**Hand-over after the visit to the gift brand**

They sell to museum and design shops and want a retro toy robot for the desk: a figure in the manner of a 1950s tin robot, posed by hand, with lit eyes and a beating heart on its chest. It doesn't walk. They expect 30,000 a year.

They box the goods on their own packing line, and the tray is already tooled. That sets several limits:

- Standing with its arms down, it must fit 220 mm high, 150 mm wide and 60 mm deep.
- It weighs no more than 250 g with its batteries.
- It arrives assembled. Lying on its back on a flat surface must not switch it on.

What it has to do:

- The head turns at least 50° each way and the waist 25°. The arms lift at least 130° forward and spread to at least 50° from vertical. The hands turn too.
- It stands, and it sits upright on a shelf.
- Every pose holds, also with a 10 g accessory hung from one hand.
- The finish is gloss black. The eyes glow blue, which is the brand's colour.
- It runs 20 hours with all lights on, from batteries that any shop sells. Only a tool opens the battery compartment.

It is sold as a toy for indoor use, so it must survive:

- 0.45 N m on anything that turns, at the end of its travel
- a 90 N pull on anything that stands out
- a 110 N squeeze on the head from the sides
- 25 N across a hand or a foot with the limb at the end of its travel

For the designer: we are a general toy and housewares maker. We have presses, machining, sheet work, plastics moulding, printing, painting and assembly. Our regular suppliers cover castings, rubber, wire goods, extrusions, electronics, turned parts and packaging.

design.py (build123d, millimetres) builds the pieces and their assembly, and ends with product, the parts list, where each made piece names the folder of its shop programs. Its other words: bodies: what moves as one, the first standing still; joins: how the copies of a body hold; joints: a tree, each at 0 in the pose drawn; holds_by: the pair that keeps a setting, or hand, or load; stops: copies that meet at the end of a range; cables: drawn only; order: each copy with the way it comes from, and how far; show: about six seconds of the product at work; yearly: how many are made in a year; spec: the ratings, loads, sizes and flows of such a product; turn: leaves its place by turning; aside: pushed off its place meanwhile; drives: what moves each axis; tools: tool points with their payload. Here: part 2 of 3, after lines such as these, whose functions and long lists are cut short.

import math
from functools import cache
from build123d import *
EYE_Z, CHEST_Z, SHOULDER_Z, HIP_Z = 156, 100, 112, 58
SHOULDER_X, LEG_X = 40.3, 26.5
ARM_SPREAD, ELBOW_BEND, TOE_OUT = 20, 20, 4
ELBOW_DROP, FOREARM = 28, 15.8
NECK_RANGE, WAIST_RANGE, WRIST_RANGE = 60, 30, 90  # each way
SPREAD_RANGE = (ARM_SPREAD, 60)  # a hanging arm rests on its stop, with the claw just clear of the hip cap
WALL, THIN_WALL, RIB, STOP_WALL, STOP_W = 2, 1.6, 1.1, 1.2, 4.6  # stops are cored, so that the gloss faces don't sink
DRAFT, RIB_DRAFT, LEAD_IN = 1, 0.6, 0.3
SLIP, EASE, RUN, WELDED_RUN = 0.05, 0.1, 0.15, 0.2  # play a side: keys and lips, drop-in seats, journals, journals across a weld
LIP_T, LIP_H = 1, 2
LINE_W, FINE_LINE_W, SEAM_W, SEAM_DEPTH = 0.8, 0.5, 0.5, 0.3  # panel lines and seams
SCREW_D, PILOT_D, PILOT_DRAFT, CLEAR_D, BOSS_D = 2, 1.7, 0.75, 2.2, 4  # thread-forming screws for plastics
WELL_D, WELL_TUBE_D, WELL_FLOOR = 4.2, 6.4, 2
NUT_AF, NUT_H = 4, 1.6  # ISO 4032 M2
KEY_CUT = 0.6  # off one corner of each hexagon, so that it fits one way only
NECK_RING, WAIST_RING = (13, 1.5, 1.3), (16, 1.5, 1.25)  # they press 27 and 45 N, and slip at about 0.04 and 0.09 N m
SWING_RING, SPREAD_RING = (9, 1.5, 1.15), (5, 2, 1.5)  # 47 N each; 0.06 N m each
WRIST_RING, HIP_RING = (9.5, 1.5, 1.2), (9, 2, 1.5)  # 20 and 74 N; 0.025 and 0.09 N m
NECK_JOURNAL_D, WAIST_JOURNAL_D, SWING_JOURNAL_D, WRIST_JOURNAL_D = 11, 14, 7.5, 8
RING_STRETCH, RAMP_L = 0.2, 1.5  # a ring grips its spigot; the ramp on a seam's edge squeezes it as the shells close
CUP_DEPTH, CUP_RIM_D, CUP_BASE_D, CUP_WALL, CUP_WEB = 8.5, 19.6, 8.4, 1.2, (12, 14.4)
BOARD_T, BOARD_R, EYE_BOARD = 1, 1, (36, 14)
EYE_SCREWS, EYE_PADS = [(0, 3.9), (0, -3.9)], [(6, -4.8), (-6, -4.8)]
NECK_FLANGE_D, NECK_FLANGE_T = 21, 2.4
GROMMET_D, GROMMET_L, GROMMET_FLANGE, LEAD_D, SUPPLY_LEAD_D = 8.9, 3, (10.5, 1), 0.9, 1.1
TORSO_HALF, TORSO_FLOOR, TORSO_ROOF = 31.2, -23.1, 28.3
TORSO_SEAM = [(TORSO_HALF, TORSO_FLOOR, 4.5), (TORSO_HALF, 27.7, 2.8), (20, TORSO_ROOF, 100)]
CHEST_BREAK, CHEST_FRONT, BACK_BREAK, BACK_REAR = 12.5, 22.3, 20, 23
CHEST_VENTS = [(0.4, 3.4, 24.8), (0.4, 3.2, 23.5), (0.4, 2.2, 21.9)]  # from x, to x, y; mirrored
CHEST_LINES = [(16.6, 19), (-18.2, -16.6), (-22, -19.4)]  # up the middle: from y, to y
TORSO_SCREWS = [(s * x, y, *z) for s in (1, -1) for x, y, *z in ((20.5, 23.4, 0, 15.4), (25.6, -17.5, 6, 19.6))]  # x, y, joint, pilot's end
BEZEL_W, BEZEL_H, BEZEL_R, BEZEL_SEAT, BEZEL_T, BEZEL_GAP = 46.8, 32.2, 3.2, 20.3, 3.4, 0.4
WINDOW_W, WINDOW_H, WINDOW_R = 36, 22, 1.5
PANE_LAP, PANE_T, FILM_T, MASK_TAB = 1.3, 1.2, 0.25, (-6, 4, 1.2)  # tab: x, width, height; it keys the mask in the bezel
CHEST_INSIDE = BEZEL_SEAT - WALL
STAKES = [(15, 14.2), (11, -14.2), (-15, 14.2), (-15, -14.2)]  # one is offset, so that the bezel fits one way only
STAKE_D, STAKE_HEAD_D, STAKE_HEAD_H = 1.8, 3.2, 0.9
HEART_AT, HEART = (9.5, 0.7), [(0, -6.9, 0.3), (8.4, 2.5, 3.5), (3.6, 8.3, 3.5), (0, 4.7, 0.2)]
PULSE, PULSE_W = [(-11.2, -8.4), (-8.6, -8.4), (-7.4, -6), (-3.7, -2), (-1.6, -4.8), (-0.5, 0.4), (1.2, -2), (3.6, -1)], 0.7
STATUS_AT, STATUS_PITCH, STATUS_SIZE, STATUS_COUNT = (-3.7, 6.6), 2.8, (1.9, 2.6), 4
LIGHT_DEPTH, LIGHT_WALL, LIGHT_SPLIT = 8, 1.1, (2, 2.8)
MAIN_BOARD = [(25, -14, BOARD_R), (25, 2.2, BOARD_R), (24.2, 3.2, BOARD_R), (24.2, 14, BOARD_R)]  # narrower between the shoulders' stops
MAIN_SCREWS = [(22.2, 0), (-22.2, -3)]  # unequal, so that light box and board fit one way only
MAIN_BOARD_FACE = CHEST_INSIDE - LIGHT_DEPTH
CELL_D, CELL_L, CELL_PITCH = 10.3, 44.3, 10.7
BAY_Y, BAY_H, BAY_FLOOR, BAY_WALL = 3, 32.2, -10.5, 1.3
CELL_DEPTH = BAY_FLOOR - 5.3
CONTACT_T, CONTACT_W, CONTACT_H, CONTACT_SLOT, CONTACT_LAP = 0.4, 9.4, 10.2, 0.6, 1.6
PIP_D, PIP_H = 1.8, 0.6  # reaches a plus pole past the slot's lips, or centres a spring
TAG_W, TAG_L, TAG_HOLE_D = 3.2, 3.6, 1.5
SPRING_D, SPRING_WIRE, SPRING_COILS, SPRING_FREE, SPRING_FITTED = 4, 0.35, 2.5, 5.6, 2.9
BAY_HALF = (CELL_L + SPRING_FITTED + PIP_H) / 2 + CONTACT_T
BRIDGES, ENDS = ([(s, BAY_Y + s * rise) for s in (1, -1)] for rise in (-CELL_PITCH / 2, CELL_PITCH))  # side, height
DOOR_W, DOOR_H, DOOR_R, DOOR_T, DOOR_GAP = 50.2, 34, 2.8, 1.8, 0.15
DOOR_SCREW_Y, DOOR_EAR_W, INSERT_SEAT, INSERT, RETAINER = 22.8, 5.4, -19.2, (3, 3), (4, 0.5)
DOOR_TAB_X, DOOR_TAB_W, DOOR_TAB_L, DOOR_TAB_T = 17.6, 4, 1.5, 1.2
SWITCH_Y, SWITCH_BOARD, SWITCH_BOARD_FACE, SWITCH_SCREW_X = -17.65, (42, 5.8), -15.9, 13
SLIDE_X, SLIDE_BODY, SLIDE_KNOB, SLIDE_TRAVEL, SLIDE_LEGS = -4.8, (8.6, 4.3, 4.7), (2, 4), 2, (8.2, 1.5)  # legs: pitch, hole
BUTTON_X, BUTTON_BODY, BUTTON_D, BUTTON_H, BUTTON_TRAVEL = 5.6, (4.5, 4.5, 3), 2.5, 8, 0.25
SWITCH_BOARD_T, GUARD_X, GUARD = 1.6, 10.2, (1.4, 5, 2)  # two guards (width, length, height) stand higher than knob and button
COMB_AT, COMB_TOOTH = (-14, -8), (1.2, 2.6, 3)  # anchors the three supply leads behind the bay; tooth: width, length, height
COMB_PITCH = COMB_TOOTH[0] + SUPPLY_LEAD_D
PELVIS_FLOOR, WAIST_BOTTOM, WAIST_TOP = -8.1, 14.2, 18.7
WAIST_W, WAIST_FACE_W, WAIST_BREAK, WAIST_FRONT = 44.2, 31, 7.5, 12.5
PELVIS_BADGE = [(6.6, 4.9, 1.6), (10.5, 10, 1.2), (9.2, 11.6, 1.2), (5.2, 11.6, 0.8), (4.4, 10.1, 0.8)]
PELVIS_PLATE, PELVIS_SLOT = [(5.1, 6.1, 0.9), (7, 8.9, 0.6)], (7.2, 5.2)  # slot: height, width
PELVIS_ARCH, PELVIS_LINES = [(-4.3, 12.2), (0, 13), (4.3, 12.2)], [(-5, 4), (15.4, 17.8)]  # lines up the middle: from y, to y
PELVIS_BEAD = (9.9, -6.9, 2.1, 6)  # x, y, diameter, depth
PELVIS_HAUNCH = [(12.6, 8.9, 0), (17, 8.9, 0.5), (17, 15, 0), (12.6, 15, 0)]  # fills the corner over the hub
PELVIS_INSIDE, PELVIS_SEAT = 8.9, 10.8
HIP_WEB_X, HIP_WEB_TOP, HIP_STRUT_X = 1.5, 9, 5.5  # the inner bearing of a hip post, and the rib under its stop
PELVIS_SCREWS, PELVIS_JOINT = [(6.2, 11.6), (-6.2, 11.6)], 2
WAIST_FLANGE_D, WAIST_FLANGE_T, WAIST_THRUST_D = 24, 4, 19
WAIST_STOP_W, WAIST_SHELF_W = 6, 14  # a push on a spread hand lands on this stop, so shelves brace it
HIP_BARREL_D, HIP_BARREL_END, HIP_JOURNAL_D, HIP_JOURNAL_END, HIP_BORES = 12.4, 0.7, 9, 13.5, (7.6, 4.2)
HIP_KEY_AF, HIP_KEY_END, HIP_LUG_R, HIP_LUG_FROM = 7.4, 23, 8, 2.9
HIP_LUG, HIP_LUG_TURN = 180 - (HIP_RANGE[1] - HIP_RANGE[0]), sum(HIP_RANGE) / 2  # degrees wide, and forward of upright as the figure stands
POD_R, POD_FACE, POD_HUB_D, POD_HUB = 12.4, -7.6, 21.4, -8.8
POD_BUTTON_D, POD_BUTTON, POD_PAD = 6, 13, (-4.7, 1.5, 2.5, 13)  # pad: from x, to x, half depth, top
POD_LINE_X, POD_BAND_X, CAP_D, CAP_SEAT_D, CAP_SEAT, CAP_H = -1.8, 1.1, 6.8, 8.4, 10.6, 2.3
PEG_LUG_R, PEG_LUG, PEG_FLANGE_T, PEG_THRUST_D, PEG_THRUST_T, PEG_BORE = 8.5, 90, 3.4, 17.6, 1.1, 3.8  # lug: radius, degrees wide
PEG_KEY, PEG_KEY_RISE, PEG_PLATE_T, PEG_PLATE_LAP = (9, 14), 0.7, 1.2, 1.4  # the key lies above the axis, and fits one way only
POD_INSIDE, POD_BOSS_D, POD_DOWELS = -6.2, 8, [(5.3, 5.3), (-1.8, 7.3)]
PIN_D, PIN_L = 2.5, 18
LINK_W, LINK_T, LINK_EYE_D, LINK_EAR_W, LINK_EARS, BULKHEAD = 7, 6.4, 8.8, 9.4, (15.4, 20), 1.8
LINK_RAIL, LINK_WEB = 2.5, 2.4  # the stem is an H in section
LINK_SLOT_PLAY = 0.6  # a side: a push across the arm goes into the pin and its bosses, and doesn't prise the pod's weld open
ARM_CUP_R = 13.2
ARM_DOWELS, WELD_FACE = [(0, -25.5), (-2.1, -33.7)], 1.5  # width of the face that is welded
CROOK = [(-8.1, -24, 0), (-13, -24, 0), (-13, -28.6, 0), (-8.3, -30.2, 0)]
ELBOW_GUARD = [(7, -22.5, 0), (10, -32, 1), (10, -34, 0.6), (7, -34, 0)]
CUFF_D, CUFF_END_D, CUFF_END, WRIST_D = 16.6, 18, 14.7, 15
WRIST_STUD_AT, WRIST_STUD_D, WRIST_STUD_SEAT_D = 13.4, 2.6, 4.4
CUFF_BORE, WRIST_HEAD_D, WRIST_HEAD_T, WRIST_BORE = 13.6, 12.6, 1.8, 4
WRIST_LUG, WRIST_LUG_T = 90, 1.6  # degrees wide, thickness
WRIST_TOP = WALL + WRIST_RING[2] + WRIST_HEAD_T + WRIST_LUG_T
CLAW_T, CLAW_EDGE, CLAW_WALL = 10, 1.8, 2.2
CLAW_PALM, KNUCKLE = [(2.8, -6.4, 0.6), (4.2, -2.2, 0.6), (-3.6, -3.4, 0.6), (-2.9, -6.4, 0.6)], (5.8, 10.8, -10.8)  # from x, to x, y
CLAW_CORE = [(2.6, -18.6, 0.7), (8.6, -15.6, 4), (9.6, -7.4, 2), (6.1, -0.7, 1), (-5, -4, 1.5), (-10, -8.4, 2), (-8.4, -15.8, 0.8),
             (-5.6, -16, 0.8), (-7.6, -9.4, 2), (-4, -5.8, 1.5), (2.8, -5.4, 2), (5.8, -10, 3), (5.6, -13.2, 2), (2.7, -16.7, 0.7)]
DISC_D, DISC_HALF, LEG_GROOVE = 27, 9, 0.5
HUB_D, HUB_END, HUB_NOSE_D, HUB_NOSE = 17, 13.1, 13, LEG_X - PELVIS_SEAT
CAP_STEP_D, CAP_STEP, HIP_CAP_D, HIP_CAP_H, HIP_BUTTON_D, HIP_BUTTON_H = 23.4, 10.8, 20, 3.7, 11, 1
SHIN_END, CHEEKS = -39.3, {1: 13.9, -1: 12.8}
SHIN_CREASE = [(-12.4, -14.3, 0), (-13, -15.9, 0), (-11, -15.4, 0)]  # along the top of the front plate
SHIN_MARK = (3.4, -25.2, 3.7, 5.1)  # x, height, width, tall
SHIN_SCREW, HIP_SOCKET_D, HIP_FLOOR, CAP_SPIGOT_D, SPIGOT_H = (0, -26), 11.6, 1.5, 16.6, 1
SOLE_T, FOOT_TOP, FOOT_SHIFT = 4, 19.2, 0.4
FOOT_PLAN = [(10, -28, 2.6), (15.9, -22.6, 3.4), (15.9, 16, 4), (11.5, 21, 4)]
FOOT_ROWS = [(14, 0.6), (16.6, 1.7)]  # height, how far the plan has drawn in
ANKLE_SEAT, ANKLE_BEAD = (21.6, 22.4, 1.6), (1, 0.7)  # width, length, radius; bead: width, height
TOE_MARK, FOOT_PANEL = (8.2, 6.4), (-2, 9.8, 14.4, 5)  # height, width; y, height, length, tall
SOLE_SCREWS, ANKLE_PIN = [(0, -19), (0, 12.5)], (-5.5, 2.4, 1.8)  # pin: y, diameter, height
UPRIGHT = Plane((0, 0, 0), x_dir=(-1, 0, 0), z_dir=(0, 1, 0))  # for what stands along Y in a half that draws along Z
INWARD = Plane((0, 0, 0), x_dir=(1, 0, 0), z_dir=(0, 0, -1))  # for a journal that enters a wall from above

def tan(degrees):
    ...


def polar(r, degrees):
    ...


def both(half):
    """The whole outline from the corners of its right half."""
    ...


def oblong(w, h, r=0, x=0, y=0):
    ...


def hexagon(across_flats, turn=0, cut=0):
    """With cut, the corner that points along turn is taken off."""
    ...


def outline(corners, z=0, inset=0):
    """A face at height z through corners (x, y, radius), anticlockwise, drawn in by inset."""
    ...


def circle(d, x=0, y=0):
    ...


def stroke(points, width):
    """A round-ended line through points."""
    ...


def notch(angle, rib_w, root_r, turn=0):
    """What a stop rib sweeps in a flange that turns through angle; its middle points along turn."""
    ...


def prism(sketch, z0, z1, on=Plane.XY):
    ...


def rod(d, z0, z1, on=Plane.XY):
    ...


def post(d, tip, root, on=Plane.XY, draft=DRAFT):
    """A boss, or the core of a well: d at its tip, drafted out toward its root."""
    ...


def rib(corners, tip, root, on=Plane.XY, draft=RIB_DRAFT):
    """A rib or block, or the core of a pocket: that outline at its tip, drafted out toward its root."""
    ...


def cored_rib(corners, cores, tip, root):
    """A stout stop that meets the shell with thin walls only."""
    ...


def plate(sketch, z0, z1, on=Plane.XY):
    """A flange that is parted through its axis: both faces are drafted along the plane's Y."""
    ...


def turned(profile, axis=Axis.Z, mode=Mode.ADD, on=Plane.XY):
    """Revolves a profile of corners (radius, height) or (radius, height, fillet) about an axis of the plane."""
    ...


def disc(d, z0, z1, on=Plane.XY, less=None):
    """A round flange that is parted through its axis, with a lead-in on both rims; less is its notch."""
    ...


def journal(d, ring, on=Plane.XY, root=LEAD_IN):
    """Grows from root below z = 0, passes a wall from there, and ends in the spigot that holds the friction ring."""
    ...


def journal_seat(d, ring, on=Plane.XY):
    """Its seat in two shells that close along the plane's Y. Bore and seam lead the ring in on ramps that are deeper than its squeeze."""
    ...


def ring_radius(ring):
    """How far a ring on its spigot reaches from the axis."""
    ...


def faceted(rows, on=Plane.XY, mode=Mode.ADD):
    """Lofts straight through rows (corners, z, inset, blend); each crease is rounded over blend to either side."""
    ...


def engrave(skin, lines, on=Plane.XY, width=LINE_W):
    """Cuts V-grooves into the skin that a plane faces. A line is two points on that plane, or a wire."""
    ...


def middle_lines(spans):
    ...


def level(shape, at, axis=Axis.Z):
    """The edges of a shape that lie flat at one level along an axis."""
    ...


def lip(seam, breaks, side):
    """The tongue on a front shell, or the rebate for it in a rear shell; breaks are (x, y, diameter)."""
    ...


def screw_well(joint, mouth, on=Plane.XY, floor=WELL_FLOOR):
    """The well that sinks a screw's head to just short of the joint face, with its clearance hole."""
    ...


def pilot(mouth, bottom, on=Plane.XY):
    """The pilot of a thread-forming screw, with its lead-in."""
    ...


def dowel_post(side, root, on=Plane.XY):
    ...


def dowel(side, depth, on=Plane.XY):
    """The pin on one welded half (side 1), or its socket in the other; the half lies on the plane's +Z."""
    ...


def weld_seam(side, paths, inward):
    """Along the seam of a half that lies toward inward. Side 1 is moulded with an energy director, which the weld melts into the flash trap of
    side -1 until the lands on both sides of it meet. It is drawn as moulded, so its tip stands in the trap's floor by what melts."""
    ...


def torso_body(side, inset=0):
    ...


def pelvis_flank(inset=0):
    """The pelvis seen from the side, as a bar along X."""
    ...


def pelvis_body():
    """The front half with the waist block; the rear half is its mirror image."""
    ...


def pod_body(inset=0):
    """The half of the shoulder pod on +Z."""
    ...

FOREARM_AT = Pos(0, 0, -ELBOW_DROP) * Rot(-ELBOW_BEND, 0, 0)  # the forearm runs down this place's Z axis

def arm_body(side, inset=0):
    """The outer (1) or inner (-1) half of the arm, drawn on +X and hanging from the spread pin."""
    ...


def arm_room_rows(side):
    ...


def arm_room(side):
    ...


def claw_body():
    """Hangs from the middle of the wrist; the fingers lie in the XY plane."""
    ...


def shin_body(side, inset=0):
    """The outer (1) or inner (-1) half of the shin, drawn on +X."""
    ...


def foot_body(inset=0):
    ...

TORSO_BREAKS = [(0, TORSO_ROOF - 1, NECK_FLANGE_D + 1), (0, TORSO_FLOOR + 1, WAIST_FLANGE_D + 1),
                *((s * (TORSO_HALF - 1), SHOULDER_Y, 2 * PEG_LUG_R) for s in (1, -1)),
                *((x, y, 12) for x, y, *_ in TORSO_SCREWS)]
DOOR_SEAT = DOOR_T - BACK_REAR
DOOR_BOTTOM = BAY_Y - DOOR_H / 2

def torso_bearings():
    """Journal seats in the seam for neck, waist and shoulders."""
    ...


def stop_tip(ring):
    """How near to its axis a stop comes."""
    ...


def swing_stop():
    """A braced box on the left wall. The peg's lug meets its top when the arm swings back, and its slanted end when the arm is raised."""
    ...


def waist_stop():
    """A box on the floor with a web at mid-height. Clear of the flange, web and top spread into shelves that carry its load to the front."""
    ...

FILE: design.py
def make_torso_front():
    with BuildPart() as room:
        add(torso_body(1, WALL))
        seat = oblong(BEZEL_W, BEZEL_H, BEZEL_R)
        loft([outline(seat, CHEST_INSIDE, -BEZEL_GAP - EASE), outline(seat, CHEST_FRONT, CHEST_INSIDE - CHEST_FRONT - BEZEL_GAP)], mode=Mode.SUBTRACT)
        for x, y, joint, _ in TORSO_SCREWS:
            tie = rib(oblong(RIB, 4, 0, x, y + math.copysign(3, y)), joint + 1, CHEST_FRONT)
            add([Pos(x, y) * post(BOSS_D, joint, CHEST_FRONT, draft=RIB_DRAFT), tie], mode=Mode.SUBTRACT)
        with Locations(*MAIN_SCREWS):
            add(post(BOSS_D, MAIN_BOARD_FACE, CHEST_FRONT), mode=Mode.SUBTRACT)
        high, roof = 2 * (NECK_RING[2] + NECK_FLANGE_T), TORSO_ROOF - WALL
        core = oblong(STOP_W - 2 * STOP_WALL, high - 2 * STOP_WALL, 0.4, 0, roof)
        add(cored_rib(oblong(STOP_W, high, 0, 0, roof), [core], stop_tip(NECK_RING), CHEST_FRONT), mode=Mode.SUBTRACT)
        add([waist_stop(), swing_stop(), swing_stop().mirror(Plane.YZ)], mode=Mode.SUBTRACT)
    with BuildPart() as shell:
        add(torso_body(1))
        engrave(torso_body(1), [((s * x0, y), (s * x1, y)) for x0, x1, y in CHEST_VENTS for s in (1, -1)], width=1.4 * LINE_W)
        engrave(torso_body(1), middle_lines(CHEST_LINES), width=FINE_LINE_W)
        extrude(outline(oblong(BEZEL_W, BEZEL_H, BEZEL_R), BEZEL_SEAT, -BEZEL_GAP), 3, mode=Mode.SUBTRACT)
        add([room.part, *torso_bearings()], mode=Mode.SUBTRACT)
        extrude(outline(oblong(WINDOW_W, WINDOW_H, WINDOW_R), CHEST_INSIDE), 3, mode=Mode.SUBTRACT)
        lip(TORSO_SEAM, TORSO_BREAKS, 1)
        with Locations(*STAKES):
            add(rod(STAKE_D + 2 * EASE, CHEST_INSIDE, BEZEL_SEAT), mode=Mode.SUBTRACT)
        add([Pos(x, y) * pilot(joint, end) for x, y, joint, end in TORSO_SCREWS], mode=Mode.SUBTRACT)
        with Locations(*MAIN_SCREWS):
            add(pilot(MAIN_BOARD_FACE, CHEST_INSIDE), mode=Mode.SUBTRACT)
    return shell.part


def door_sketch(gap=0):
    with BuildSketch() as door:
        add(outline(oblong(DOOR_W, DOOR_H, DOOR_R, 0, BAY_Y), 0, -gap))
        add(stroke([(0, BAY_Y), (0, DOOR_SCREW_Y)], DOOR_EAR_W + 2 * gap))
    return door.face()


def tab_windows():
    """Under the rear wall, where the door's tabs hook in."""
    return [prism(outline(oblong(DOOR_TAB_W + 0.6, 2.4, 0, s * DOOR_TAB_X, DOOR_BOTTOM - DOOR_GAP - 1.2)), WALL - BACK_REAR, BAY_FLOOR + BAY_WALL + 1)
            for s in (1, -1)]


def tag_slots():
    return [(s * (BAY_HALF - 0.5), y) for s, y in BRIDGES + ENDS]


def make_torso_rear():
    rear, inside = -BACK_REAR - 1, WALL - BACK_REAR
    switch_screws = [(s * SWITCH_SCREW_X, SWITCH_Y) for s in (1, -1)]
    with BuildPart() as room:
        add(torso_body(-1, WALL))
        add(rib(oblong(2 * (BAY_HALF + BAY_WALL), BAY_H + 2 * BAY_WALL, 1.4, 0, BAY_Y), BAY_FLOOR + BAY_WALL, rear), mode=Mode.SUBTRACT)
        extrude(outline(oblong(DOOR_W, DOOR_H, DOOR_R, 0, BAY_Y), rear, -1.3), DOOR_SEAT + BAY_WALL - rear, mode=Mode.SUBTRACT)
        for x, y, joint, _ in TORSO_SCREWS:
            tie = oblong(7, 7, 0, x + math.copysign(1.2, x), y - 1.4) if y < 0 else oblong(WELL_TUBE_D + 0.4, 4, 0, x, y + 2)
            add([Pos(x, y) * post(WELL_TUBE_D + 2 * joint * tan(DRAFT), 1, rear), rib(tie, 0.5, rear)], mode=Mode.SUBTRACT)
        add(rib(oblong(DOOR_EAR_W + 2.6, 8, 0, 0, DOOR_SCREW_Y + 1.5), INSERT_SEAT + INSERT[1], rear), mode=Mode.SUBTRACT)
        add([rib([(x + 2, y - 2, 1.9), (x + 2, y + 4, 0), (x - 2, y + 4, 0), (x - 2, y - 2, 1.9)], SWITCH_BOARD_FACE, rear)
             for x, y in switch_screws], mode=Mode.SUBTRACT)
        add(tab_windows())
    with BuildPart() as bay:
        add(rib(oblong(2 * BAY_HALF, BAY_H, 0, 0, BAY_Y), BAY_FLOOR, DOOR_SEAT - 0.5))
        lip_x, lip_top = BAY_HALF - CONTACT_SLOT - RIB / 2 + 0.1, BAY_FLOOR - CONTACT_H
        for s in (1, -1):
            split_y = BAY_Y + s * CELL_PITCH / 2
            add([rib(oblong(RIB - 0.2, 2 * CONTACT_LAP, 0, s * lip_x, BAY_Y + t * BAY_H / 2), lip_top, BAY_FLOOR + 1) for t in (1, -1)],
                mode=Mode.SUBTRACT)
            add(rib(oblong(RIB - 0.2, RIB + 2 * CONTACT_LAP, 0, s * lip_x, split_y), lip_top, BAY_FLOOR + 1), mode=Mode.SUBTRACT)
            add(rib(oblong(2, RIB - 0.2, 0, s * BAY_HALF, split_y), lip_top, BAY_FLOOR + 1), mode=Mode.SUBTRACT)
            cradle = outline([(split_y - 1.5, BAY_FLOOR + 0.5, 0), (split_y - 0.45, BAY_FLOOR - 2.4, 0), (split_y + 0.45, BAY_FLOOR - 2.4, 0),
                              (split_y + 1.5, BAY_FLOOR + 0.5, 0)])
            add(prism(cradle, 4 - BAY_HALF, BAY_HALF - 4, Plane.YZ), mode=Mode.SUBTRACT)
        add([prism(outline(oblong(DOOR_TAB_W + 0.6, 2, 0, s * DOOR_TAB_X, DOOR_BOTTOM - DOOR_GAP + 1)), DOOR_SEAT - 0.5, DOOR_SEAT + DOOR_TAB_T + 1.4)
             for s in (1, -1)])
        add(prism(door_sketch(DOOR_GAP), rear, DOOR_SEAT))
    with BuildPart() as shell:
        add(torso_body(-1))
        add([room.part, *torso_bearings()], mode=Mode.SUBTRACT)
        add(bay.part, mode=Mode.SUBTRACT)
        lip(TORSO_SEAM, TORSO_BREAKS, -1)
        add([Pos(x, y) * post(WELL_TUBE_D, joint, 0) for x, y, joint, _ in TORSO_SCREWS if joint])
        add([Pos(x, y) * screw_well(joint, rear) for x, y, joint, _ in TORSO_SCREWS], mode=Mode.SUBTRACT)
        with BuildSketch(Plane.XY.offset(BAY_FLOOR + BAY_WALL)):
            with Locations(COMB_AT), GridLocations(COMB_PITCH, 0, 4, 1):
                RectangleRounded(*COMB_TOOTH[:2], 0.4)
        extrude(amount=COMB_TOOTH[2])
        with BuildSketch(Plane.XY.offset(-BACK_REAR)):
            with Locations((GUARD_X, SWITCH_Y), (-GUARD_X, SWITCH_Y)):
                SlotOverall(GUARD[1], GUARD[0], rotation=90)
        extrude(amount=-GUARD[2])
        fillet(level(shell, -BACK_REAR - GUARD[2]), 0.5)
        with Locations(*tag_slots()):
            add(prism(outline(oblong(1, TAG_W + 0.4)), BAY_FLOOR, BAY_FLOOR + BAY_WALL), mode=Mode.SUBTRACT)
        with Locations((0, DOOR_SCREW_Y)):
            add([rod(CLEAR_D, rear, INSERT_SEAT), rod(RETAINER[0] + 0.4, rear, DOOR_SEAT + RETAINER[1] + 0.2),
                 rod(INSERT[0], INSERT_SEAT, INSERT_SEAT + INSERT[1] + 1)], mode=Mode.SUBTRACT)
        with Locations(*switch_screws):
            add(pilot(SWITCH_BOARD_FACE, inside - 0.8), mode=Mode.SUBTRACT)
        extrude(outline(oblong(SLIDE_KNOB[0] + SLIDE_TRAVEL + 0.6, SLIDE_KNOB[0] + 0.6, 0.4, SLIDE_X, SWITCH_Y), rear), inside - rear,
                mode=Mode.SUBTRACT)
        add(Pos(BUTTON_X, SWITCH_Y) * rod(BUTTON_D + 0.6, rear, inside), mode=Mode.SUBTRACT)
    return shell.part


def make_battery_door():
    """Origin as the torso's, but on the door's inner face."""
    clear = WALL - DOOR_T + EASE
    with BuildPart() as door:
        extrude(door_sketch(), -DOOR_T, dir=(0, 0, 1))
        chamfer(level(door, -DOOR_T), 0.3)
        tab = outline([(DOOR_BOTTOM + 2, 0, 0), (DOOR_BOTTOM + 1.2, clear + DOOR_TAB_T, 0), (DOOR_BOTTOM - DOOR_TAB_L, clear + DOOR_TAB_T, 0),
                       (DOOR_BOTTOM - DOOR_TAB_L, clear + 0.3, 0), (DOOR_BOTTOM - 0.8, clear, 0), (DOOR_BOTTOM, clear, 0), (DOOR_BOTTOM, 0, 0)])
        with Locations((DOOR_TAB_X, 0), (-DOOR_TAB_X, 0)):
            add(prism(tab, -DOOR_TAB_W / 2, DOOR_TAB_W / 2, Plane.YZ))
        with BuildSketch(Plane.XY.offset(-DOOR_T)):
            with Locations((0, BAY_Y + DOOR_H / 2 - 5)), GridLocations(0, 2, 1, 3):
                SlotOverall(14, 1)
        extrude(amount=0.4, mode=Mode.SUBTRACT)
        with Locations((0, DOOR_SCREW_Y)):
            Hole(CLEAR_D / 2)
    return door.part


def contact_corners(cells, tag):
    """A plate for one or two cells that slides into its slot along -Y, tag first."""
    edge = (CONTACT_W + (cells - 1) * CELL_PITCH) / 2
    return both([(TAG_W / 2, -tag, 1), (TAG_W / 2, 0, 0.2), (edge, 0, 1), (edge, CONTACT_H, 0.5)])


def contact_pips(cells):
    return [((k - (cells - 1) / 2) * CELL_PITCH, BAY_FLOOR - CELL_DEPTH) for k in range(cells)]


FLAT_TAG = BAY_WALL + math.pi / 4 * CONTACT_T + TAG_L


def contact(cells, bent):
    """Stamped flat; the tag is bent inward behind the bay's floor, clear of the shoulder peg, and takes the lead."""
    top = PIP_D / 2
    with BuildPart() as flat:
        extrude(outline(contact_corners(cells, FLAT_TAG)), CONTACT_T)
        with Locations((0, TAG_W / 2 - FLAT_TAG)):
            Hole(TAG_HOLE_D / 2)
        for x, y in contact_pips(cells):
            for base, mode in ((CONTACT_T, Mode.ADD), (0, Mode.SUBTRACT)):
                turned([(0, base), (top + PIP_H, base), (top, base + PIP_H), (0, base + PIP_H)], mode=mode, on=Plane((x, y, 0)))
    if not bent:
        return flat.part
    leg = flat.part.split(Plane.XZ.offset(FLAT_TAG - TAG_L))
    with BuildPart() as set_over:
        add(flat.part.split(Plane.XZ.offset(BAY_WALL), Keep.BOTTOM))
        revolve(set_over.faces().sort_by(Axis.Y)[0], Axis((0, -BAY_WALL, CONTACT_T), (-1, 0, 0)), 90)
        add(Pos(0, -BAY_WALL, CONTACT_T) * Rot(-90, 0, 0) * Pos(0, FLAT_TAG - TAG_L, -CONTACT_T) * leg)
    return set_over.part


def make_bridge_contact(bent=True):
    return contact(2, bent)


def make_end_contact(bent=True):
    return contact(1, bent)


def make_contact_spring():
    with BuildPart() as spring:
        with BuildSketch():
            Circle(SPRING_D / 2)
            Circle(SPRING_D / 2 - SPRING_WIRE, mode=Mode.SUBTRACT)
        extrude(amount=SPRING_FITTED)
    return spring.part


def make_chest_bezel(staked=True):
    """Origin on its seat. Moulded with straight posts, which are heat-staked behind the torso's wall."""
    rim, window = oblong(BEZEL_W, BEZEL_H, BEZEL_R), oblong(WINDOW_W, WINDOW_H, WINDOW_R)
    pocket, dish = 2 * FILM_T + PANE_T, BEZEL_T - 0.6
    with BuildPart() as bezel:
        extrude(outline(rim), BEZEL_T, taper=2)
        fillet(level(bezel, BEZEL_T), 0.8)
        loft([outline(rim, BEZEL_T, 1.3), outline(window, dish, -2.2)], mode=Mode.SUBTRACT)
        faceted([(window, dish, -1.8), (window, BEZEL_T - 0.1, -1.3, 0.3)])
        loft([outline(window, pocket + 0.5), outline(window, BEZEL_T, -0.8)], mode=Mode.SUBTRACT)
        extrude(outline(window), pocket + 0.5, mode=Mode.SUBTRACT)
        extrude(outline(window, 0, -PANE_LAP - RUN), pocket, mode=Mode.SUBTRACT)
        extrude(outline(mask_corners(), 0, -RUN), 2 * FILM_T + EASE, mode=Mode.SUBTRACT)
        with Locations(*STAKES):
            add(rod(STAKE_D, -WALL, 0))
            add(rod(STAKE_HEAD_D, -WALL - STAKE_HEAD_H, -WALL) if staked else rod(STAKE_D, -WALL - STAKE_HEAD_H * (STAKE_HEAD_D / STAKE_D) ** 2,
                    -WALL))
    return bezel.part


def pane_corners():
    return oblong(WINDOW_W + 2 * PANE_LAP, WINDOW_H + 2 * PANE_LAP, WINDOW_R + PANE_LAP)


def mask_corners():
    (x, w, h), (first, second, *rest) = MASK_TAB, pane_corners()
    y = second[1]
    return [first, second, (x + w / 2, y, 0.4), (x + w / 2, y + h, 0.4), (x - w / 2, y + h, 0.4), (x - w / 2, y, 0.4), *rest]


def make_chest_window():
    with BuildPart() as window:
        extrude(outline(pane_corners()), PANE_T)
        extrude(outline(oblong(WINDOW_W, WINDOW_H, WINDOW_R), PANE_T, EASE), 0.4, taper=10)
    return window.part


def make_chest_mask():
    """Black film with the heart, the pulse line and the status row cut out."""
    with BuildPart() as mask:
        with BuildSketch():
            add(outline(mask_corners()))
            add([Pos(*HEART_AT) * outline(both(HEART)), stroke(PULSE, PULSE_W)], mode=Mode.SUBTRACT)
            with Locations(STATUS_AT), GridLocations(STATUS_PITCH, 0, STATUS_COUNT, 1):
                RectangleRounded(*STATUS_SIZE, 0.4, mode=Mode.SUBTRACT)
        extrude(amount=FILM_T)
    return mask.part


def make_diffuser():
    with BuildPart() as film:
        extrude(outline(pane_corners()), FILM_T)
    return film.part


def make_light_box():
    """Origin on the inside of the chest wall; three cells, so that the heart can beat alone."""
    w, h = WINDOW_W - 2 * EASE, WINDOW_H - 2 * EASE
    x, y = LIGHT_SPLIT
    left, right, low, high, half = LIGHT_WALL - w / 2, w / 2 - LIGHT_WALL, LIGHT_WALL - h / 2, h / 2 - LIGHT_WALL, LIGHT_WALL / 2
    with BuildPart() as box:
        extrude(-outline(oblong(w, h, WINDOW_R)), LIGHT_DEPTH, taper=RIB_DRAFT)
        extrude(outline(oblong(w, h, WINDOW_R)), WALL - SLIP)
        for ear in MAIN_SCREWS:
            extrude(stroke([(0, ear[1]), ear], BOSS_D + 2.6), -CUP_WALL, dir=(0, 0, 1))
        for x0, x1, y0, y1 in ((x + half, right, low, high), (left, x - half, low, y - half), (left, x - half, y + half, high)):
            extrude(-outline(oblong(x1 - x0, y1 - y0, 0.6, (x0 + x1) / 2, (y0 + y1) / 2), WALL), LIGHT_DEPTH + WALL, taper=RIB_DRAFT,
                    mode=Mode.SUBTRACT)
        with Locations(*MAIN_SCREWS):
            Hole(BOSS_D / 2 + 2 * EASE)
    return box.part


def bare_board(corners, screws, thickness=BOARD_T):
    with BuildPart() as board:
        extrude(outline(corners), thickness)
        with Locations(*screws):
            Hole(CLEAR_D / 2)
    return board.part


def make_main_board():
    return bare_board(both(MAIN_BOARD), MAIN_SCREWS)


def make_eye_board():
    return bare_board(oblong(*EYE_BOARD, BOARD_R), EYE_SCREWS)


def make_switch_board():
    pitch, hole = SLIDE_LEGS
    with BuildPart() as board:
        add(bare_board(oblong(*SWITCH_BOARD, BOARD_R), [(SWITCH_SCREW_X, 0), (-SWITCH_SCREW_X, 0)], SWITCH_BOARD_T))
        with Locations((SLIDE_X, 0)), GridLocations(pitch, 0, 2, 1):
            Hole(hole / 2)
    return board.part


# ======== Pelvis

HIP_SHOULDER = PELVIS_INSIDE - HIP_RING[2]  # the face of a post's barrel, once its screw has drawn it out against the ring


def pelvis_openings():
    """For each hip the outer bearing, with the room for its ring and the hub's recess; and the bore of the waist post."""
    r, ring, nose = HIP_JOURNAL_D / 2 + RUN, ring_radius(HIP_RING) + RUN, HUB_NOSE_D / 2 + LEAD_IN
    with BuildPart() as hip:
        turned([(0, HIP_SHOULDER - 0.6), (ring, HIP_SHOULDER - 0.6), (ring, PELVIS_INSIDE), (r + LEAD_IN, PELVIS_INSIDE), (r, PELVIS_INSIDE + LEAD_IN),
                (r, PELVIS_SEAT - LEAD_IN), (r + LEAD_IN, PELVIS_SEAT), (nose, PELVIS_SEAT), (nose, 14), (0, 14)], Axis.X)
    return [hip.part, hip.part.mirror(Plane.YZ), rod(WAIST_JOURNAL_D - 2 * THIN_WALL, WAIST_BOTTOM + 2, WAIST_TOP + 9, UPRIGHT)]


def hip_ribs():
    """Each post's barrel runs in a web near the middle. Its lug meets a shelf, which the web, a strut and the side wall carry."""
    with BuildPart() as ribs:
        for s in (1, -1):
            add([rib(oblong(STOP_WALL, 2 * HIP_WEB_TOP, 0, s * HIP_WEB_X), 0, 20),
                 rib(oblong(RIB, HIP_WEB_TOP, 0, s * HIP_STRUT_X, -(HIP_WEB_TOP + STOP_WALL) / 2), 0, 20),
                 rib(oblong(PELVIS_INSIDE, STOP_WALL, 0, s * (HIP_WEB_X + PELVIS_INSIDE / 2), -STOP_WALL / 2), HIP_BARREL_D / 2 - 0.2, 20)])
        add(rod(HIP_BARREL_D + 2 * RUN, -PELVIS_SEAT, PELVIS_SEAT, Plane.YZ), mode=Mode.SUBTRACT)
    return ribs.part


def pelvis_half(side):
    """The front (1) or rear (-1) half, both drawn on +Z."""
    floor = CHEST_Z + TORSO_FLOOR - HIP_Z
    flange = floor + WALL + WAIST_RING[2]
    roof, shelf = WAIST_TOP - THIN_WALL, WAIST_BOTTOM + THIN_WALL
    with BuildPart() as room:
        extrude(outline(both([(PELVIS_INSIDE, -12, 0), (PELVIS_INSIDE, 6.8, 2), (15, 14.4, 1), (15, roof, 0)])), 20, taper=RIB_DRAFT)
        add(pelvis_flank(WALL - 0.2), mode=Mode.INTERSECT)
        faceted([(oblong(w, roof - shelf, 0, 0, (roof + shelf) / 2), depth, depth * tan(RIB_DRAFT))
                 for w, depth in ((WAIST_W - 2 * WALL, 0), (WAIST_W - 2 * WALL, WAIST_BREAK - 0.8), (WAIST_FACE_W - WALL, WAIST_FRONT - WALL))])
        with Locations(*PELVIS_SCREWS):
            add(post(BOSS_D, PELVIS_JOINT, 20) if side > 0 else post(WELL_TUBE_D + 0.1, -1, 20), mode=Mode.SUBTRACT)
        add(hip_ribs(), mode=Mode.SUBTRACT)
    with BuildPart() as swivel:
        add([journal(WAIST_JOURNAL_D, WAIST_RING, UPRIGHT.offset(floor)), disc(WAIST_THRUST_D, WAIST_TOP - 1, floor, UPRIGHT)])
        add(disc(WAIST_FLANGE_D, flange, flange + WAIST_FLANGE_T, UPRIGHT,
                 notch(2 * WAIST_RANGE, WAIST_STOP_W, ring_radius(WAIST_RING), 90) if side > 0 else None))
        add(rod(HUB_NOSE_D, -PELVIS_SEAT, PELVIS_SEAT, Plane.YZ))
        split(bisect_by=Plane.XY)
    with BuildPart() as shell:
        add(pelvis_body())
        if side > 0:
            slot_y, slot_w = PELVIS_SLOT
            engrave(pelvis_body(), [outline(both(PELVIS_BADGE)).outer_wire(), ((-slot_w / 2, slot_y), (slot_w / 2, slot_y))])
            arch = Wire(Edge.make_three_point_arc(*PELVIS_ARCH))
            engrave(pelvis_body(), [outline(both(PELVIS_PLATE)).outer_wire(), arch, *middle_lines(PELVIS_LINES)], width=FINE_LINE_W)
        x, y, d, deep = PELVIS_BEAD
        with Locations((x, y), (-x, y)):
            add(post(d, deep, 0))
        haunch = prism(outline(PELVIS_HAUNCH), 0, WALL)
        add([swivel.part, haunch, haunch.mirror(Plane.YZ)])
        add([room.part, *pelvis_openings()], mode=Mode.SUBTRACT)
        with Locations(*PELVIS_SCREWS):
            if side > 0:
                add(pilot(PELVIS_JOINT, PELVIS_JOINT + 9.5), mode=Mode.SUBTRACT)
            else:
                add(post(WELL_TUBE_D, -PELVIS_JOINT - SPIGOT_H, 0))
                add([screw_well(-PELVIS_JOINT, 20), rod(BOSS_D + 2 * EASE, -PELVIS_JOINT - 2, -PELVIS_JOINT)], mode=Mode.SUBTRACT)
    return shell.part


def make_pelvis_front():
    return pelvis_half(1)


def make_pelvis_rear():
    return pelvis_half(-1)


def make_hip_post():
    """Origin in the robot's middle plane, Z outward; the stop lug and the hexagon's cut corner point along +X. It is laid in the pelvis with its
    ring slack; the hip screw then draws it out until the key bottoms in the leg, and so squeezes the ring."""
    barrel, r = HIP_BARREL_D / 2, HIP_JOURNAL_D / 2
    with BuildPart() as hip:
        turned([(0, HIP_BARREL_END), (barrel - LEAD_IN, HIP_BARREL_END), (barrel, HIP_BARREL_END + LEAD_IN), (barrel, HIP_LUG_FROM),
                (barrel - SLIP, HIP_SHOULDER), (r + LEAD_IN, HIP_SHOULDER), (r, HIP_SHOULDER + LEAD_IN), (r - SLIP, HIP_JOURNAL_END - LEAD_IN),
                (r - SLIP - LEAD_IN, HIP_JOURNAL_END), (0, HIP_JOURNAL_END)])
        for s in (1, -1):
            add(prism((notch(HIP_LUG / 3, 0, barrel - 1, s * HIP_LUG / 3) & circle(2 * HIP_LUG_R)).face(), HIP_LUG_FROM, HIP_SHOULDER))
        add(rib(hexagon(HIP_KEY_AF, 0, KEY_CUT), HIP_KEY_END, HIP_JOURNAL_END - 1))
        chamfer(level(hip, HIP_KEY_END), LEAD_IN)
        add([post(HIP_BORES[0], HIP_SHOULDER - WALL - 0.4, 0), post(HIP_BORES[1], HIP_JOURNAL_END + 1, 0), pilot(HIP_KEY_END, HIP_JOURNAL_END)],
            mode=Mode.SUBTRACT)
    return hip.part


# ======== Arm

PEG_SEAT = SHOULDER_X + POD_INSIDE - TORSO_HALF + EASE  # where the peg's plate bears inside the pod

def peg_key():
    """Its long flats cross the pod's seam, so that torque shears the weld and doesn't wedge it open. X is up."""
    high, long = PEG_KEY
    low, top, lean = PEG_KEY_RISE - high / 2, PEG_KEY_RISE + high / 2, long / 2 * tan(RIB_DRAFT)
    return [(top - lean, -long / 2, 0.8), (top, 0, 0), (top - lean, long / 2, 0.8),
            (low + lean, long / 2, 0.8), (low, 0, 0), (low + lean, -long / 2, 0.8)]


def peg_bore(top=10):
    pocket = oblong(*(size - 2 * THIN_WALL for size in PEG_KEY), 1.5, PEG_KEY_RISE)
    return rib(pocket, WALL, top) + post(PEG_BORE, -WALL - SWING_RING[2] - PEG_FLANGE_T - 1, WALL + 1)


def make_shoulder_peg():
    """Origin on the torso's side, Z outward; the stop lug points up, along +X, and the same peg serves both shoulders."""
    face = -WALL - SWING_RING[2]
    with BuildPart() as peg:
        add([journal(SWING_JOURNAL_D, SWING_RING, INWARD), disc(PEG_THRUST_D, 0, PEG_THRUST_T)])
        add(disc(2 * PEG_LUG_R, face - PEG_FLANGE_T, face, less=notch(360 - PEG_LUG, 0, ring_radius(SWING_RING), 180)))
        extrude(outline(peg_key(), 0.5), PEG_SEAT)
        add(plate(circle(PEG_THRUST_D) & outline(peg_key(), 0, -PEG_PLATE_LAP), PEG_SEAT, PEG_SEAT + PEG_PLATE_T))
        add(peg_bore(), mode=Mode.SUBTRACT)
    return peg.part


def pod_openings():
    """The seat of the peg, and the slot whose ends stop the arm link."""
    low, high = SPREAD_RANGE
    floor = TORSO_HALF + PEG_THRUST_T + EASE - SHOULDER_X
    keyway = prism(outline(peg_key(), 0, -SLIP), POD_HUB - 0.5, POD_INSIDE + 0.5, Plane.YZ)
    seat = plate(circle(PEG_THRUST_D + 0.4), POD_HUB - 1, floor, Plane.YZ) + keyway
    slot = notch(high - low, LINK_W, POD_R - THIN_WALL - 1, (low + high) / 2 - 90) & circle(2 * POD_BUTTON + 1)
    return [seat, prism(slot.face(), -LINK_T / 2 - LINK_SLOT_PLAY, LINK_T / 2 + LINK_SLOT_PLAY)]


def pod_seam():
    """The middle of the wall, from the key's seat to the link's slot, above and below."""
    x, r, corner = POD_INSIDE - THIN_WALL / 2, POD_R - THIN_WALL / 2, WALL + THIN_WALL / 2
    with BuildLine() as upper:
        FilletPolyline((x, PEG_KEY[0] / 2 + 1.5), (x, r), (0, r), radius=corner)
        RadiusArc((0, r), polar(r, SPREAD_RANGE[1] - 70), r)
    with BuildLine() as lower:
        FilletPolyline((x, -PEG_KEY[0] / 2), (x, -r), (-0.3, -r), radius=corner)
    return [upper.wire(), lower.wire()]


def pod_half(side):
    """With dowels and energy director (1), or sockets and flash trap (-1), drawn on +Z. The pin bottoms in the first."""
    x0, x1, deep, top = POD_PAD
    boss_end, pin, pin_end = LINK_T / 2 + SPREAD_RING[2], (PIN_D - SLIP) / 2, PIN_L / 2 + LEAD_IN * (side < 0)
    lines = [((x, 3), (x, POD_R - 0.5)) for x in ((POD_LINE_X, POD_BAND_X) if side > 0 else (POD_LINE_X,))]
    with BuildPart() as room:
        add(pod_body(THIN_WALL))
        add([post(POD_BOSS_D, boss_end, POD_R), post(CAP_SEAT_D + 2.4, CAP_SEAT - 1.5, POD_R)], mode=Mode.SUBTRACT)
        with Locations(*POD_DOWELS):
            add(dowel_post(side, POD_R), mode=Mode.SUBTRACT)
    with BuildPart() as button:
        turned([(0, POD_R - 1.2), (POD_BUTTON_D / 2, POD_R - 1.2), (POD_BUTTON_D / 2, POD_BUTTON - 0.4, 0.3), (0, POD_BUTTON)], Axis.X)
        split(bisect_by=Plane.XY)
    with BuildPart() as shell:
        add(pod_body())
        engrave(pod_body(), [*lines, (polar(3, ARM_SPREAD - 90), polar(POD_R - 1, ARM_SPREAD - 90))], width=FINE_LINE_W)
        add([button.part, prism(outline(oblong(x1 - x0, 1.6, 0.3, (x0 + x1) / 2, top - 0.8)), 0, deep)])
        add([room.part, *pod_openings()], mode=Mode.SUBTRACT)
        add(rod(CAP_SEAT_D, CAP_SEAT, POD_R + 1), mode=Mode.SUBTRACT)
        turned([(0, boss_end), (pin + LEAD_IN, boss_end), (pin, boss_end + LEAD_IN), (pin, pin_end), (0, pin_end)], mode=Mode.SUBTRACT)
        weld_seam(side, pod_seam(), (0, 0, 1))
        with Locations(*POD_DOWELS):
            add(dowel(side, 6), mode=Mode.ADD if side > 0 else Mode.SUBTRACT)
    return shell.part


def make_pod_pin_half():
    """Front of the left pod, rear of the right one."""
    return pod_half(1)


def make_pod_socket_half():
    """Rear of the left pod, front of the right one."""
    return mirror(pod_half(-1), Plane.XY)


def make_shoulder_cap():
    r, seat = CAP_D / 2, CAP_SEAT_D / 2 - EASE
    with BuildPart() as cap:
        turned([(0, 0), (seat - 0.2, 0), (seat, 0.2), (seat, 1), (r, 1), (r - 0.1, CAP_H - 0.5, 0.6), (r / 2, CAP_H, 4), (0, CAP_H)])
    return cap.part


def make_arm_link():
    """Origin on the spread pin; the stem runs down -Y into the arm."""
    first, last = LINK_EARS
    end, hub = last + BULKHEAD + 1, LINK_T / 2 + SPREAD_RING[2] - RUN
    spigot, eye = (SPREAD_RING[0] + RING_STRETCH) / 2, PIN_D / 2 + RUN
    with BuildPart() as link:
        with BuildSketch():
            Circle(LINK_EYE_D / 2)
            add([outline(oblong(LINK_W, end, 0.5, 0, -end / 2)), outline(oblong(LINK_EAR_W, last - first, 0.5, 0, -(first + last) / 2))])
        extrude(amount=LINK_T / 2, both=True, taper=DRAFT)
        turned([(0, -hub), (spigot - EASE, -hub), (spigot, EASE - hub), (spigot, hub - EASE), (spigot - EASE, hub), (0, hub)])
        top, bottom = LINK_EYE_D / 2 + 0.6, end - THIN_WALL
        for s in (1, -1):
            add(rib(oblong(LINK_W - 2 * LINK_RAIL, bottom - top, 0.8, 0, -(top + bottom) / 2), s * LINK_WEB / 2, s * LINK_T), mode=Mode.SUBTRACT)
        turned([(0, -hub), (eye + LEAD_IN, -hub), (eye, LEAD_IN - hub), (eye, hub - LEAD_IN), (eye + LEAD_IN, hub), (0, hub)], mode=Mode.SUBTRACT)
    return link.part


WRIST_AT = FOREARM_AT * Pos(0, 0, -FOREARM)
WRIST_HUB = WRIST_BORE / 2 + THIN_WALL  # radius of the peg beside its stop lug


def arm_openings():
    """The cup that clears the pod, and the wrist's bearing."""
    return [Solid.make_sphere(ARM_CUP_R, Plane.XZ), journal_seat(WRIST_JOURNAL_D + 2 * WELDED_RUN, WRIST_RING, WRIST_AT * Rot(0, 0, 90))]


def arm_seam():
    """The middle of the front and the rear wall, from the cup to the wrist."""
    walls = [[(place * Pos(0, s * (deep + WELD_FACE / 2))).position for place, _, deep in arm_room_rows(1)] for s in (1, -1)]
    return [Edge.make_spline([Wire.make_polygon(wall, close=False) @ (k / 24) for k in range(1, 24)]) for wall in walls]


@cache
def arm_half(side):
    """The outer half (1) with dowels, energy director and the wrist's stop, or the inner half (-1), both drawn on +X."""
    first, last = LINK_EARS
    dowels = [(0, y, z) for y, z in ARM_DOWELS]
    forearm = Plane(FOREARM_AT)
    with BuildPart() as bulkheads:
        add([rib(oblong(20, BULKHEAD, 0, 0, -drop), 0, 10, Plane.YZ) for drop in (first - EASE - BULKHEAD / 2, last + EASE + BULKHEAD / 2)])
        Box(LINK_W + 2 * SLIP, LINK_T + 2 * SLIP, 60, mode=Mode.SUBTRACT)
    with BuildPart() as room:
        add(arm_room(side))
        add(bulkheads.part, mode=Mode.SUBTRACT)
        with Locations(*dowels):
            add(dowel_post(side, 10, Plane.YZ), mode=Mode.SUBTRACT)
        if side > 0:
            stop = notch(360 - 2 * WRIST_RANGE - WRIST_LUG, 0, WRIST_HUB + WELDED_RUN, -90)
            add(WRIST_AT * Rot(0, 0, 90) * plate(stop, WRIST_TOP - STOP_WALL, WRIST_TOP), mode=Mode.SUBTRACT)
    with BuildPart() as seam:
        Box(SEAM_W, 40, 100)
        add(arm_body(side, SEAM_DEPTH), mode=Mode.SUBTRACT)
    with BuildPart() as stud:
        face = CUFF_END_D / 2
        turned([(0, face - 2), (WRIST_STUD_SEAT_D / 2, face - 2), (WRIST_STUD_SEAT_D / 2, face + 0.3, 0.3), (WRIST_STUD_D / 2, face + 0.4),
                (WRIST_STUD_D / 2, face + 1.7, 1.1), (0, face + 1.7)],
               on=Plane(forearm.from_local_coords((0, 0, -WRIST_STUD_AT)), x_dir=(-1, 0, 0), z_dir=-forearm.y_dir))
        split(bisect_by=Plane.YZ)
    with BuildPart() as shell:
        add(arm_body(side))
        add(seam.part, mode=Mode.SUBTRACT)
        add(rib(CROOK, -1, 9, Plane.YZ, DRAFT), mode=Mode.SUBTRACT)
        add(stud.part)
        if side < 0:
            add(prism(outline(ELBOW_GUARD[::-1]), -1.5, 1.5, Plane.XZ))
        add([room.part, *arm_openings()], mode=Mode.SUBTRACT)
        weld_seam(side, arm_seam(), (1, 0, 0))
        with Locations(*dowels):
            add(dowel(side, 5.5, Plane.YZ), mode=Mode.ADD if side > 0 else Mode.SUBTRACT)
    return shell.part


def make_left_outer_arm():
    return arm_half(1)


def make_left_inner_arm():
    return mirror(arm_half(-1), Plane.YZ)


def make_right_outer_arm():
    return mirror(arm_half(1), Plane.YZ)


def make_right_inner_arm():
    return arm_half(-1)


def wrist_bore(top=WRIST_TOP + 1):
    return post(WRIST_BORE, 0, top, UPRIGHT)


@cache
def make_left_claw():
    x0, x1, y = KNUCKLE
    head, upright = WALL + WRIST_RING[2], Rot(0, 0, -ARM_SPREAD)
    with BuildPart() as claw:
        add(claw_body())
        engrave(claw_body(), [((s * x0, y), (s * x1, y)) for s in (1, -1)], Plane(upright), FINE_LINE_W)
        add(upright * rib(CLAW_PALM, CLAW_T / 2 + 0.5, CLAW_T / 2 - 1.2, draft=20))
        add([journal(WRIST_JOURNAL_D, WRIST_RING, UPRIGHT, CLAW_EDGE), disc(WRIST_HEAD_D, head, head + WRIST_HEAD_T, UPRIGHT)])
        add(plate(circle(WRIST_HEAD_D - 2 * LEAD_IN) - notch(360 - WRIST_LUG, 0, WRIST_HUB, 180), head + 1, WRIST_TOP, UPRIGHT))
        extrude(upright * outline(CLAW_CORE, -CLAW_T / 2 - 0.1), CLAW_T - CLAW_WALL, dir=(0, 0, 1), taper=DRAFT, mode=Mode.SUBTRACT)
        add(wrist_bore(), mode=Mode.SUBTRACT)
    return claw.part


def make_right_claw():
    return mirror(make_left_claw(), Plane.YZ)


# ======== Leg

HIP_SOCKET = LEG_X - HIP_KEY_END  # floor of the hexagon socket, from the leg's seam


def ankle_holes():
    """For the screw, and for the pin that keeps the foot from turning."""
    y, d, _ = ANKLE_PIN
    return [rod(CLEAR_D, SHIN_END - 1, SHIN_END + 5.5), Pos(0, y) * rod(d + 2 * EASE, SHIN_END - 1, SHIN_END + WALL + 0.5)]


@cache
def leg_half(side):
    """The outer (1) or inner (-1) half, both drawn on +X."""
    r, cheek, across = DISC_D / 2, CHEEKS[side], Plane.YZ
    joint, nut = HIP_SOCKET - HIP_FLOOR, SHIN_END + WALL
    screw = Pos(0, *SHIN_SCREW)
    if side > 0:
        hub = [(CAP_STEP_D / 2, DISC_HALF + 0.2), (HIP_CAP_D / 2 - 0.2, CAP_STEP), (0, CAP_STEP)]
        hub_room = [(CAP_SPIGOT_D / 2 + 0.8, DISC_HALF - THIN_WALL), (CAP_SPIGOT_D / 2 - WALL, CAP_STEP - 0.3), (0, CAP_STEP - 0.3)]
    else:
        hub = [(HUB_D / 2 + 0.1, DISC_HALF + 0.2), (HUB_D / 2, HUB_END, 1.4), (HUB_NOSE_D / 2 + 0.05, HUB_END), (HUB_NOSE_D / 2, HUB_NOSE, 0.6),
               (0, HUB_NOSE)]
        hub_room = [(HUB_D / 2 - STOP_WALL, DISC_HALF - THIN_WALL), (HUB_D / 2 - STOP_WALL - 0.2, HUB_END - WALL), (0, HUB_END - WALL)]
    with BuildPart() as room:
        add(shin_body(side, WALL))
        if side > 0:
            add(rod(HIP_CAP_D + 2 * WALL, CAP_STEP - WALL, 20, across), mode=Mode.SUBTRACT)
        turned([(0, 0), (r - WALL, 0), (r - WALL - 0.15, DISC_HALF - THIN_WALL, 0.6), *hub_room], Axis.X)
        if side > 0:
            add([post(WELL_TUBE_D + 0.2, -1, 20, across), screw * post(BOSS_D + 0.05, -1, 20, across)], mode=Mode.SUBTRACT)
        else:
            add([post(HIP_SOCKET_D, joint - SPIGOT_H, 20, across), screw * post(WELL_TUBE_D, 0, 20, across)], mode=Mode.SUBTRACT)
        add(rib(oblong(NUT_AF + 2 * RIB + 0.2, 2 * (NUT_H + RIB + 0.2), 0, 0, nut), 0, 20, across), mode=Mode.SUBTRACT)
    with BuildPart() as shell:
        turned([(0, 0), (r - LEG_GROOVE, 0), (r, LEG_GROOVE), (r - 0.15, DISC_HALF + 0.1, 0.9), *hub], Axis.X)
        add(shin_body(side))
        add(rib(SHIN_CREASE, -1, cheek, across), mode=Mode.SUBTRACT)
        if side > 0:
            add(rod(HIP_CAP_D + 2 * EASE, CAP_STEP, 20, across), mode=Mode.SUBTRACT)
            turned([(0, CAP_STEP), (CAP_SPIGOT_D / 2, CAP_STEP), (CAP_SPIGOT_D / 2, CAP_STEP + 1.1), (CAP_SPIGOT_D / 2 - 0.4, CAP_STEP + 1.5),
                    (0, CAP_STEP + 1.5)], Axis.X)
        add(room.part, mode=Mode.SUBTRACT)
        nut_y = nut + NUT_H / 2 + EASE
        add([prism(outline(oblong(NUT_AF + 2 * SLIP, NUT_H + 2 * EASE, 0, 0, nut_y)), -1, 1.5, across),
             rib(oblong(2.8, NUT_H + 0.05, 0, 0, nut_y), 7.5, 1, across), *ankle_holes()], mode=Mode.SUBTRACT)
        if side > 0:
            add([post(WELL_TUBE_D, -joint, 0, across), screw * rod(BOSS_D, -SPIGOT_H, 0, across)])
            add([screw_well(-joint, 20, across, HIP_FLOOR), screw * pilot(-SPIGOT_H, cheek - WALL - 1, across)], mode=Mode.SUBTRACT)
        else:
            mouth, floor = HIP_JOURNAL_D / 2 + EASE, LEG_X - HIP_JOURNAL_END - 2 * EASE
            turned([(0, floor), (mouth - SLIP, floor), (mouth, HUB_NOSE - LEAD_IN), (mouth + LEAD_IN, HUB_NOSE), (0, HUB_NOSE)], Axis.X, Mode.SUBTRACT)
            add([rib(hexagon(HIP_KEY_AF + SLIP, 90 + HIP_LUG_TURN, KEY_CUT), HIP_SOCKET, floor + 1, across), rod(CLEAR_D, 0, HIP_SOCKET, across),
                 rod(WELL_TUBE_D + 2 * EASE, 0, joint, across)], mode=Mode.SUBTRACT)
            add([screw * screw_well(SPIGOT_H, 20, across), screw * rod(BOSS_D + 2 * EASE, -1, SPIGOT_H, across)], mode=Mode.SUBTRACT)
    return shell.part


def marked_leg(side, closed):
    """A leg half with the panel line on its shin, closed or open toward the seam."""
    x, z, w, h = SHIN_MARK
    mark = outline(oblong(w, h, 1, x, z)).outer_wire()
    with BuildPart() as shell:
        add(leg_half(side))
        engrave(shin_body(side), [mark if closed else Wire(mark.edges().filter_by(lambda edge: edge.center().X > x - 0.5))], Plane.XZ)
    return shell.part


def make_left_outer_leg():
    return marked_leg(1, True)


def make_left_inner_leg():
    return mirror(marked_leg(-1, False), Plane.YZ)


def make_right_outer_leg():
    return mirror(marked_leg(1, False), Plane.YZ)


def make_right_inner_leg():
    return leg_half(-1)


def make_hip_cap():
    r, button, inner = HIP_CAP_D / 2, HIP_BUTTON_D / 2, CAP_SPIGOT_D / 2 + EASE
    top = HIP_CAP_H + HIP_BUTTON_H
    with BuildPart() as cap:
        turned([(inner, 0), (r, 0), (r - 0.15, HIP_CAP_H - 0.1, 1.4), (button, HIP_CAP_H + 0.1), (button - 0.2, top - 0.2, 0.5), (0, top),
                (0, top - WALL), (button - 1.2, top - WALL), (button - 0.6, HIP_CAP_H - THIN_WALL), (inner, HIP_CAP_H - THIN_WALL, 0.4)])
    return cap.part


ANKLE_AT = Rot(0, 0, -TOE_OUT) * Pos(-FOOT_SHIFT, 0)  # the shin's place on the left foot


@cache
def foot_shell():
    seat, (bead_w, bead_h) = HIP_Z + SHIN_END, ANKLE_BEAD
    y, z, long, tall = FOOT_PANEL
    with BuildPart() as room:
        add(foot_body(WALL))
        with Locations(*SOLE_SCREWS):
            add(post(BOSS_D, SOLE_T, FOOT_TOP), mode=Mode.SUBTRACT)
    with BuildPart() as shell:
        add(foot_body())
        engrave(foot_body(), [outline(oblong(long, tall, 1, -y, z)).outer_wire()], Plane((0, 0, 0), x_dir=(0, -1, 0), z_dir=(-1, 0, 0)))
        faceted([(oblong(*ANKLE_SEAT), seat - 0.5, -bead_w - 0.4), (oblong(*ANKLE_SEAT), FOOT_TOP + bead_h, -bead_w, 0.4)], Plane(ANKLE_AT))
        extrude(ANKLE_AT * outline(oblong(*ANKLE_SEAT), seat), 3, mode=Mode.SUBTRACT)
        add(room.part, mode=Mode.SUBTRACT)
        pin_y, pin_d, pin_h = ANKLE_PIN
        add(ANKLE_AT * Pos(0, pin_y) * post(pin_d - 0.1, seat + pin_h, seat))
        add(ANKLE_AT * rod(CLEAR_D, seat - WALL - 1, seat), mode=Mode.SUBTRACT)
        with Locations(*SOLE_SCREWS):
            add(pilot(SOLE_T, FOOT_ROWS[0][0] + 1), mode=Mode.SUBTRACT)
    return shell.part


def make_left_foot():
    return foot_shell()


def make_right_foot():
    z, w = TOE_MARK
    with BuildPart() as shell:
        add(foot_shell().mirror(Plane.YZ))
        engrave(foot_body(), [((-w / 2, z), (w / 2, z))], Plane.XZ, 1.4 * LINE_W)
    return shell.part


def make_sole():
    plan = both(FOOT_PLAN)
    with BuildPart() as sole:
        faceted([(plan, SOLE_T, SEAM_DEPTH), (plan, SOLE_T - SEAM_DEPTH, 0), (plan, 0, 0.1, 0.9)])
        extrude(outline(plan, SOLE_T, WALL + 2 * EASE), LIP_H - 0.4)
        loft([outline(plan, WALL, WALL + RIB + 0.2), outline(plan, SOLE_T + LIP_H, WALL + RIB + 0.1)], mode=Mode.SUBTRACT)
        with Locations(*SOLE_SCREWS):
            add(post(WELL_TUBE_D + 0.6, SOLE_T, 1))
            add(screw_well(SOLE_T, -1), mode=Mode.SUBTRACT)
    return sole.part


# ======== Bought parts

def make_screw(length, machine=False):
    """Pan head with a cross recess: ISO 7045 M2, or a 2 mm thread-forming screw."""
    r = SCREW_D / 2
    head_r, head_h, tip_r, tip_l = (2, 1.6, 0.75, 0.24) if machine else (1.9, 1.66, 0.2, 1.6)
    with BuildPart() as screw:
        turned([(0, -length), (tip_r, -length), (r, tip_l - length), (r, 0), (head_r, 0), (head_r, head_h, 0.8), (0, head_h)])
        with Locations((0, 0, head_h)):
            Box(2, 0.5, 1.8, mode=Mode.SUBTRACT)
            Box(0.5, 2, 1.8, mode=Mode.SUBTRACT)
    return screw.part


def make_nut():
    with BuildPart() as nut:
        extrude(outline(hexagon(NUT_AF)), NUT_H)
        Hole(SCREW_D / 2)
    return nut.part


def make_insert():
    with BuildPart() as insert:
        extrude(circle(INSERT[0]), -INSERT[1])
        Hole(SCREW_D / 2)
    return insert.part


def make_retainer():
    with BuildPart() as washer:
        extrude(circle(RETAINER[0]), RETAINER[1])
        Hole(SCREW_D / 2)
    return washer.part


def make_ring(ring):
    # Drawn round, as bought; in its place it is squeezed flat
    bore, cord, _ = ring
    with BuildPart() as o_ring:
        Torus((bore + cord) / 2, cord / 2)
    return o_ring.part


def make_grommet():
    """Grips the two eye leads in the top of the neck post."""
    r, (flange, thick) = GROMMET_D / 2, GROMMET_FLANGE
    with BuildPart() as grommet:
        turned([(LEAD_D, -GROMMET_L), (r - 0.5, -GROMMET_L), (r, 0.8 - GROMMET_L), (r, 0), (flange / 2, 0), (flange / 2, thick, 0.4),
                (LEAD_D, thick)])
    return grommet.part


def make_shoulder_pin():
    with BuildPart() as pin:
        Cylinder(PIN_D / 2, PIN_L)
        chamfer(pin.edges().filter_by(GeomType.CIRCLE), 0.3)
    return pin.part


def make_cell():
    r, shoulder = CELL_D / 2, CELL_L - 1.2
    with BuildPart() as cell:
        turned([(0, 0), (r, 0, 0.5), (r, shoulder, 0.5), (1.85, shoulder), (1.85, CELL_L), (0, CELL_L)])
    return cell.part


def make_slide_switch():
    long, wide, high = SLIDE_BODY
    with BuildPart() as case:
        extrude(outline(oblong(long, wide)), high)
        extrude(outline(oblong(SLIDE_KNOB[0] + SLIDE_TRAVEL, SLIDE_KNOB[0] + EASE), high - 2), 2, mode=Mode.SUBTRACT)
    return case.part
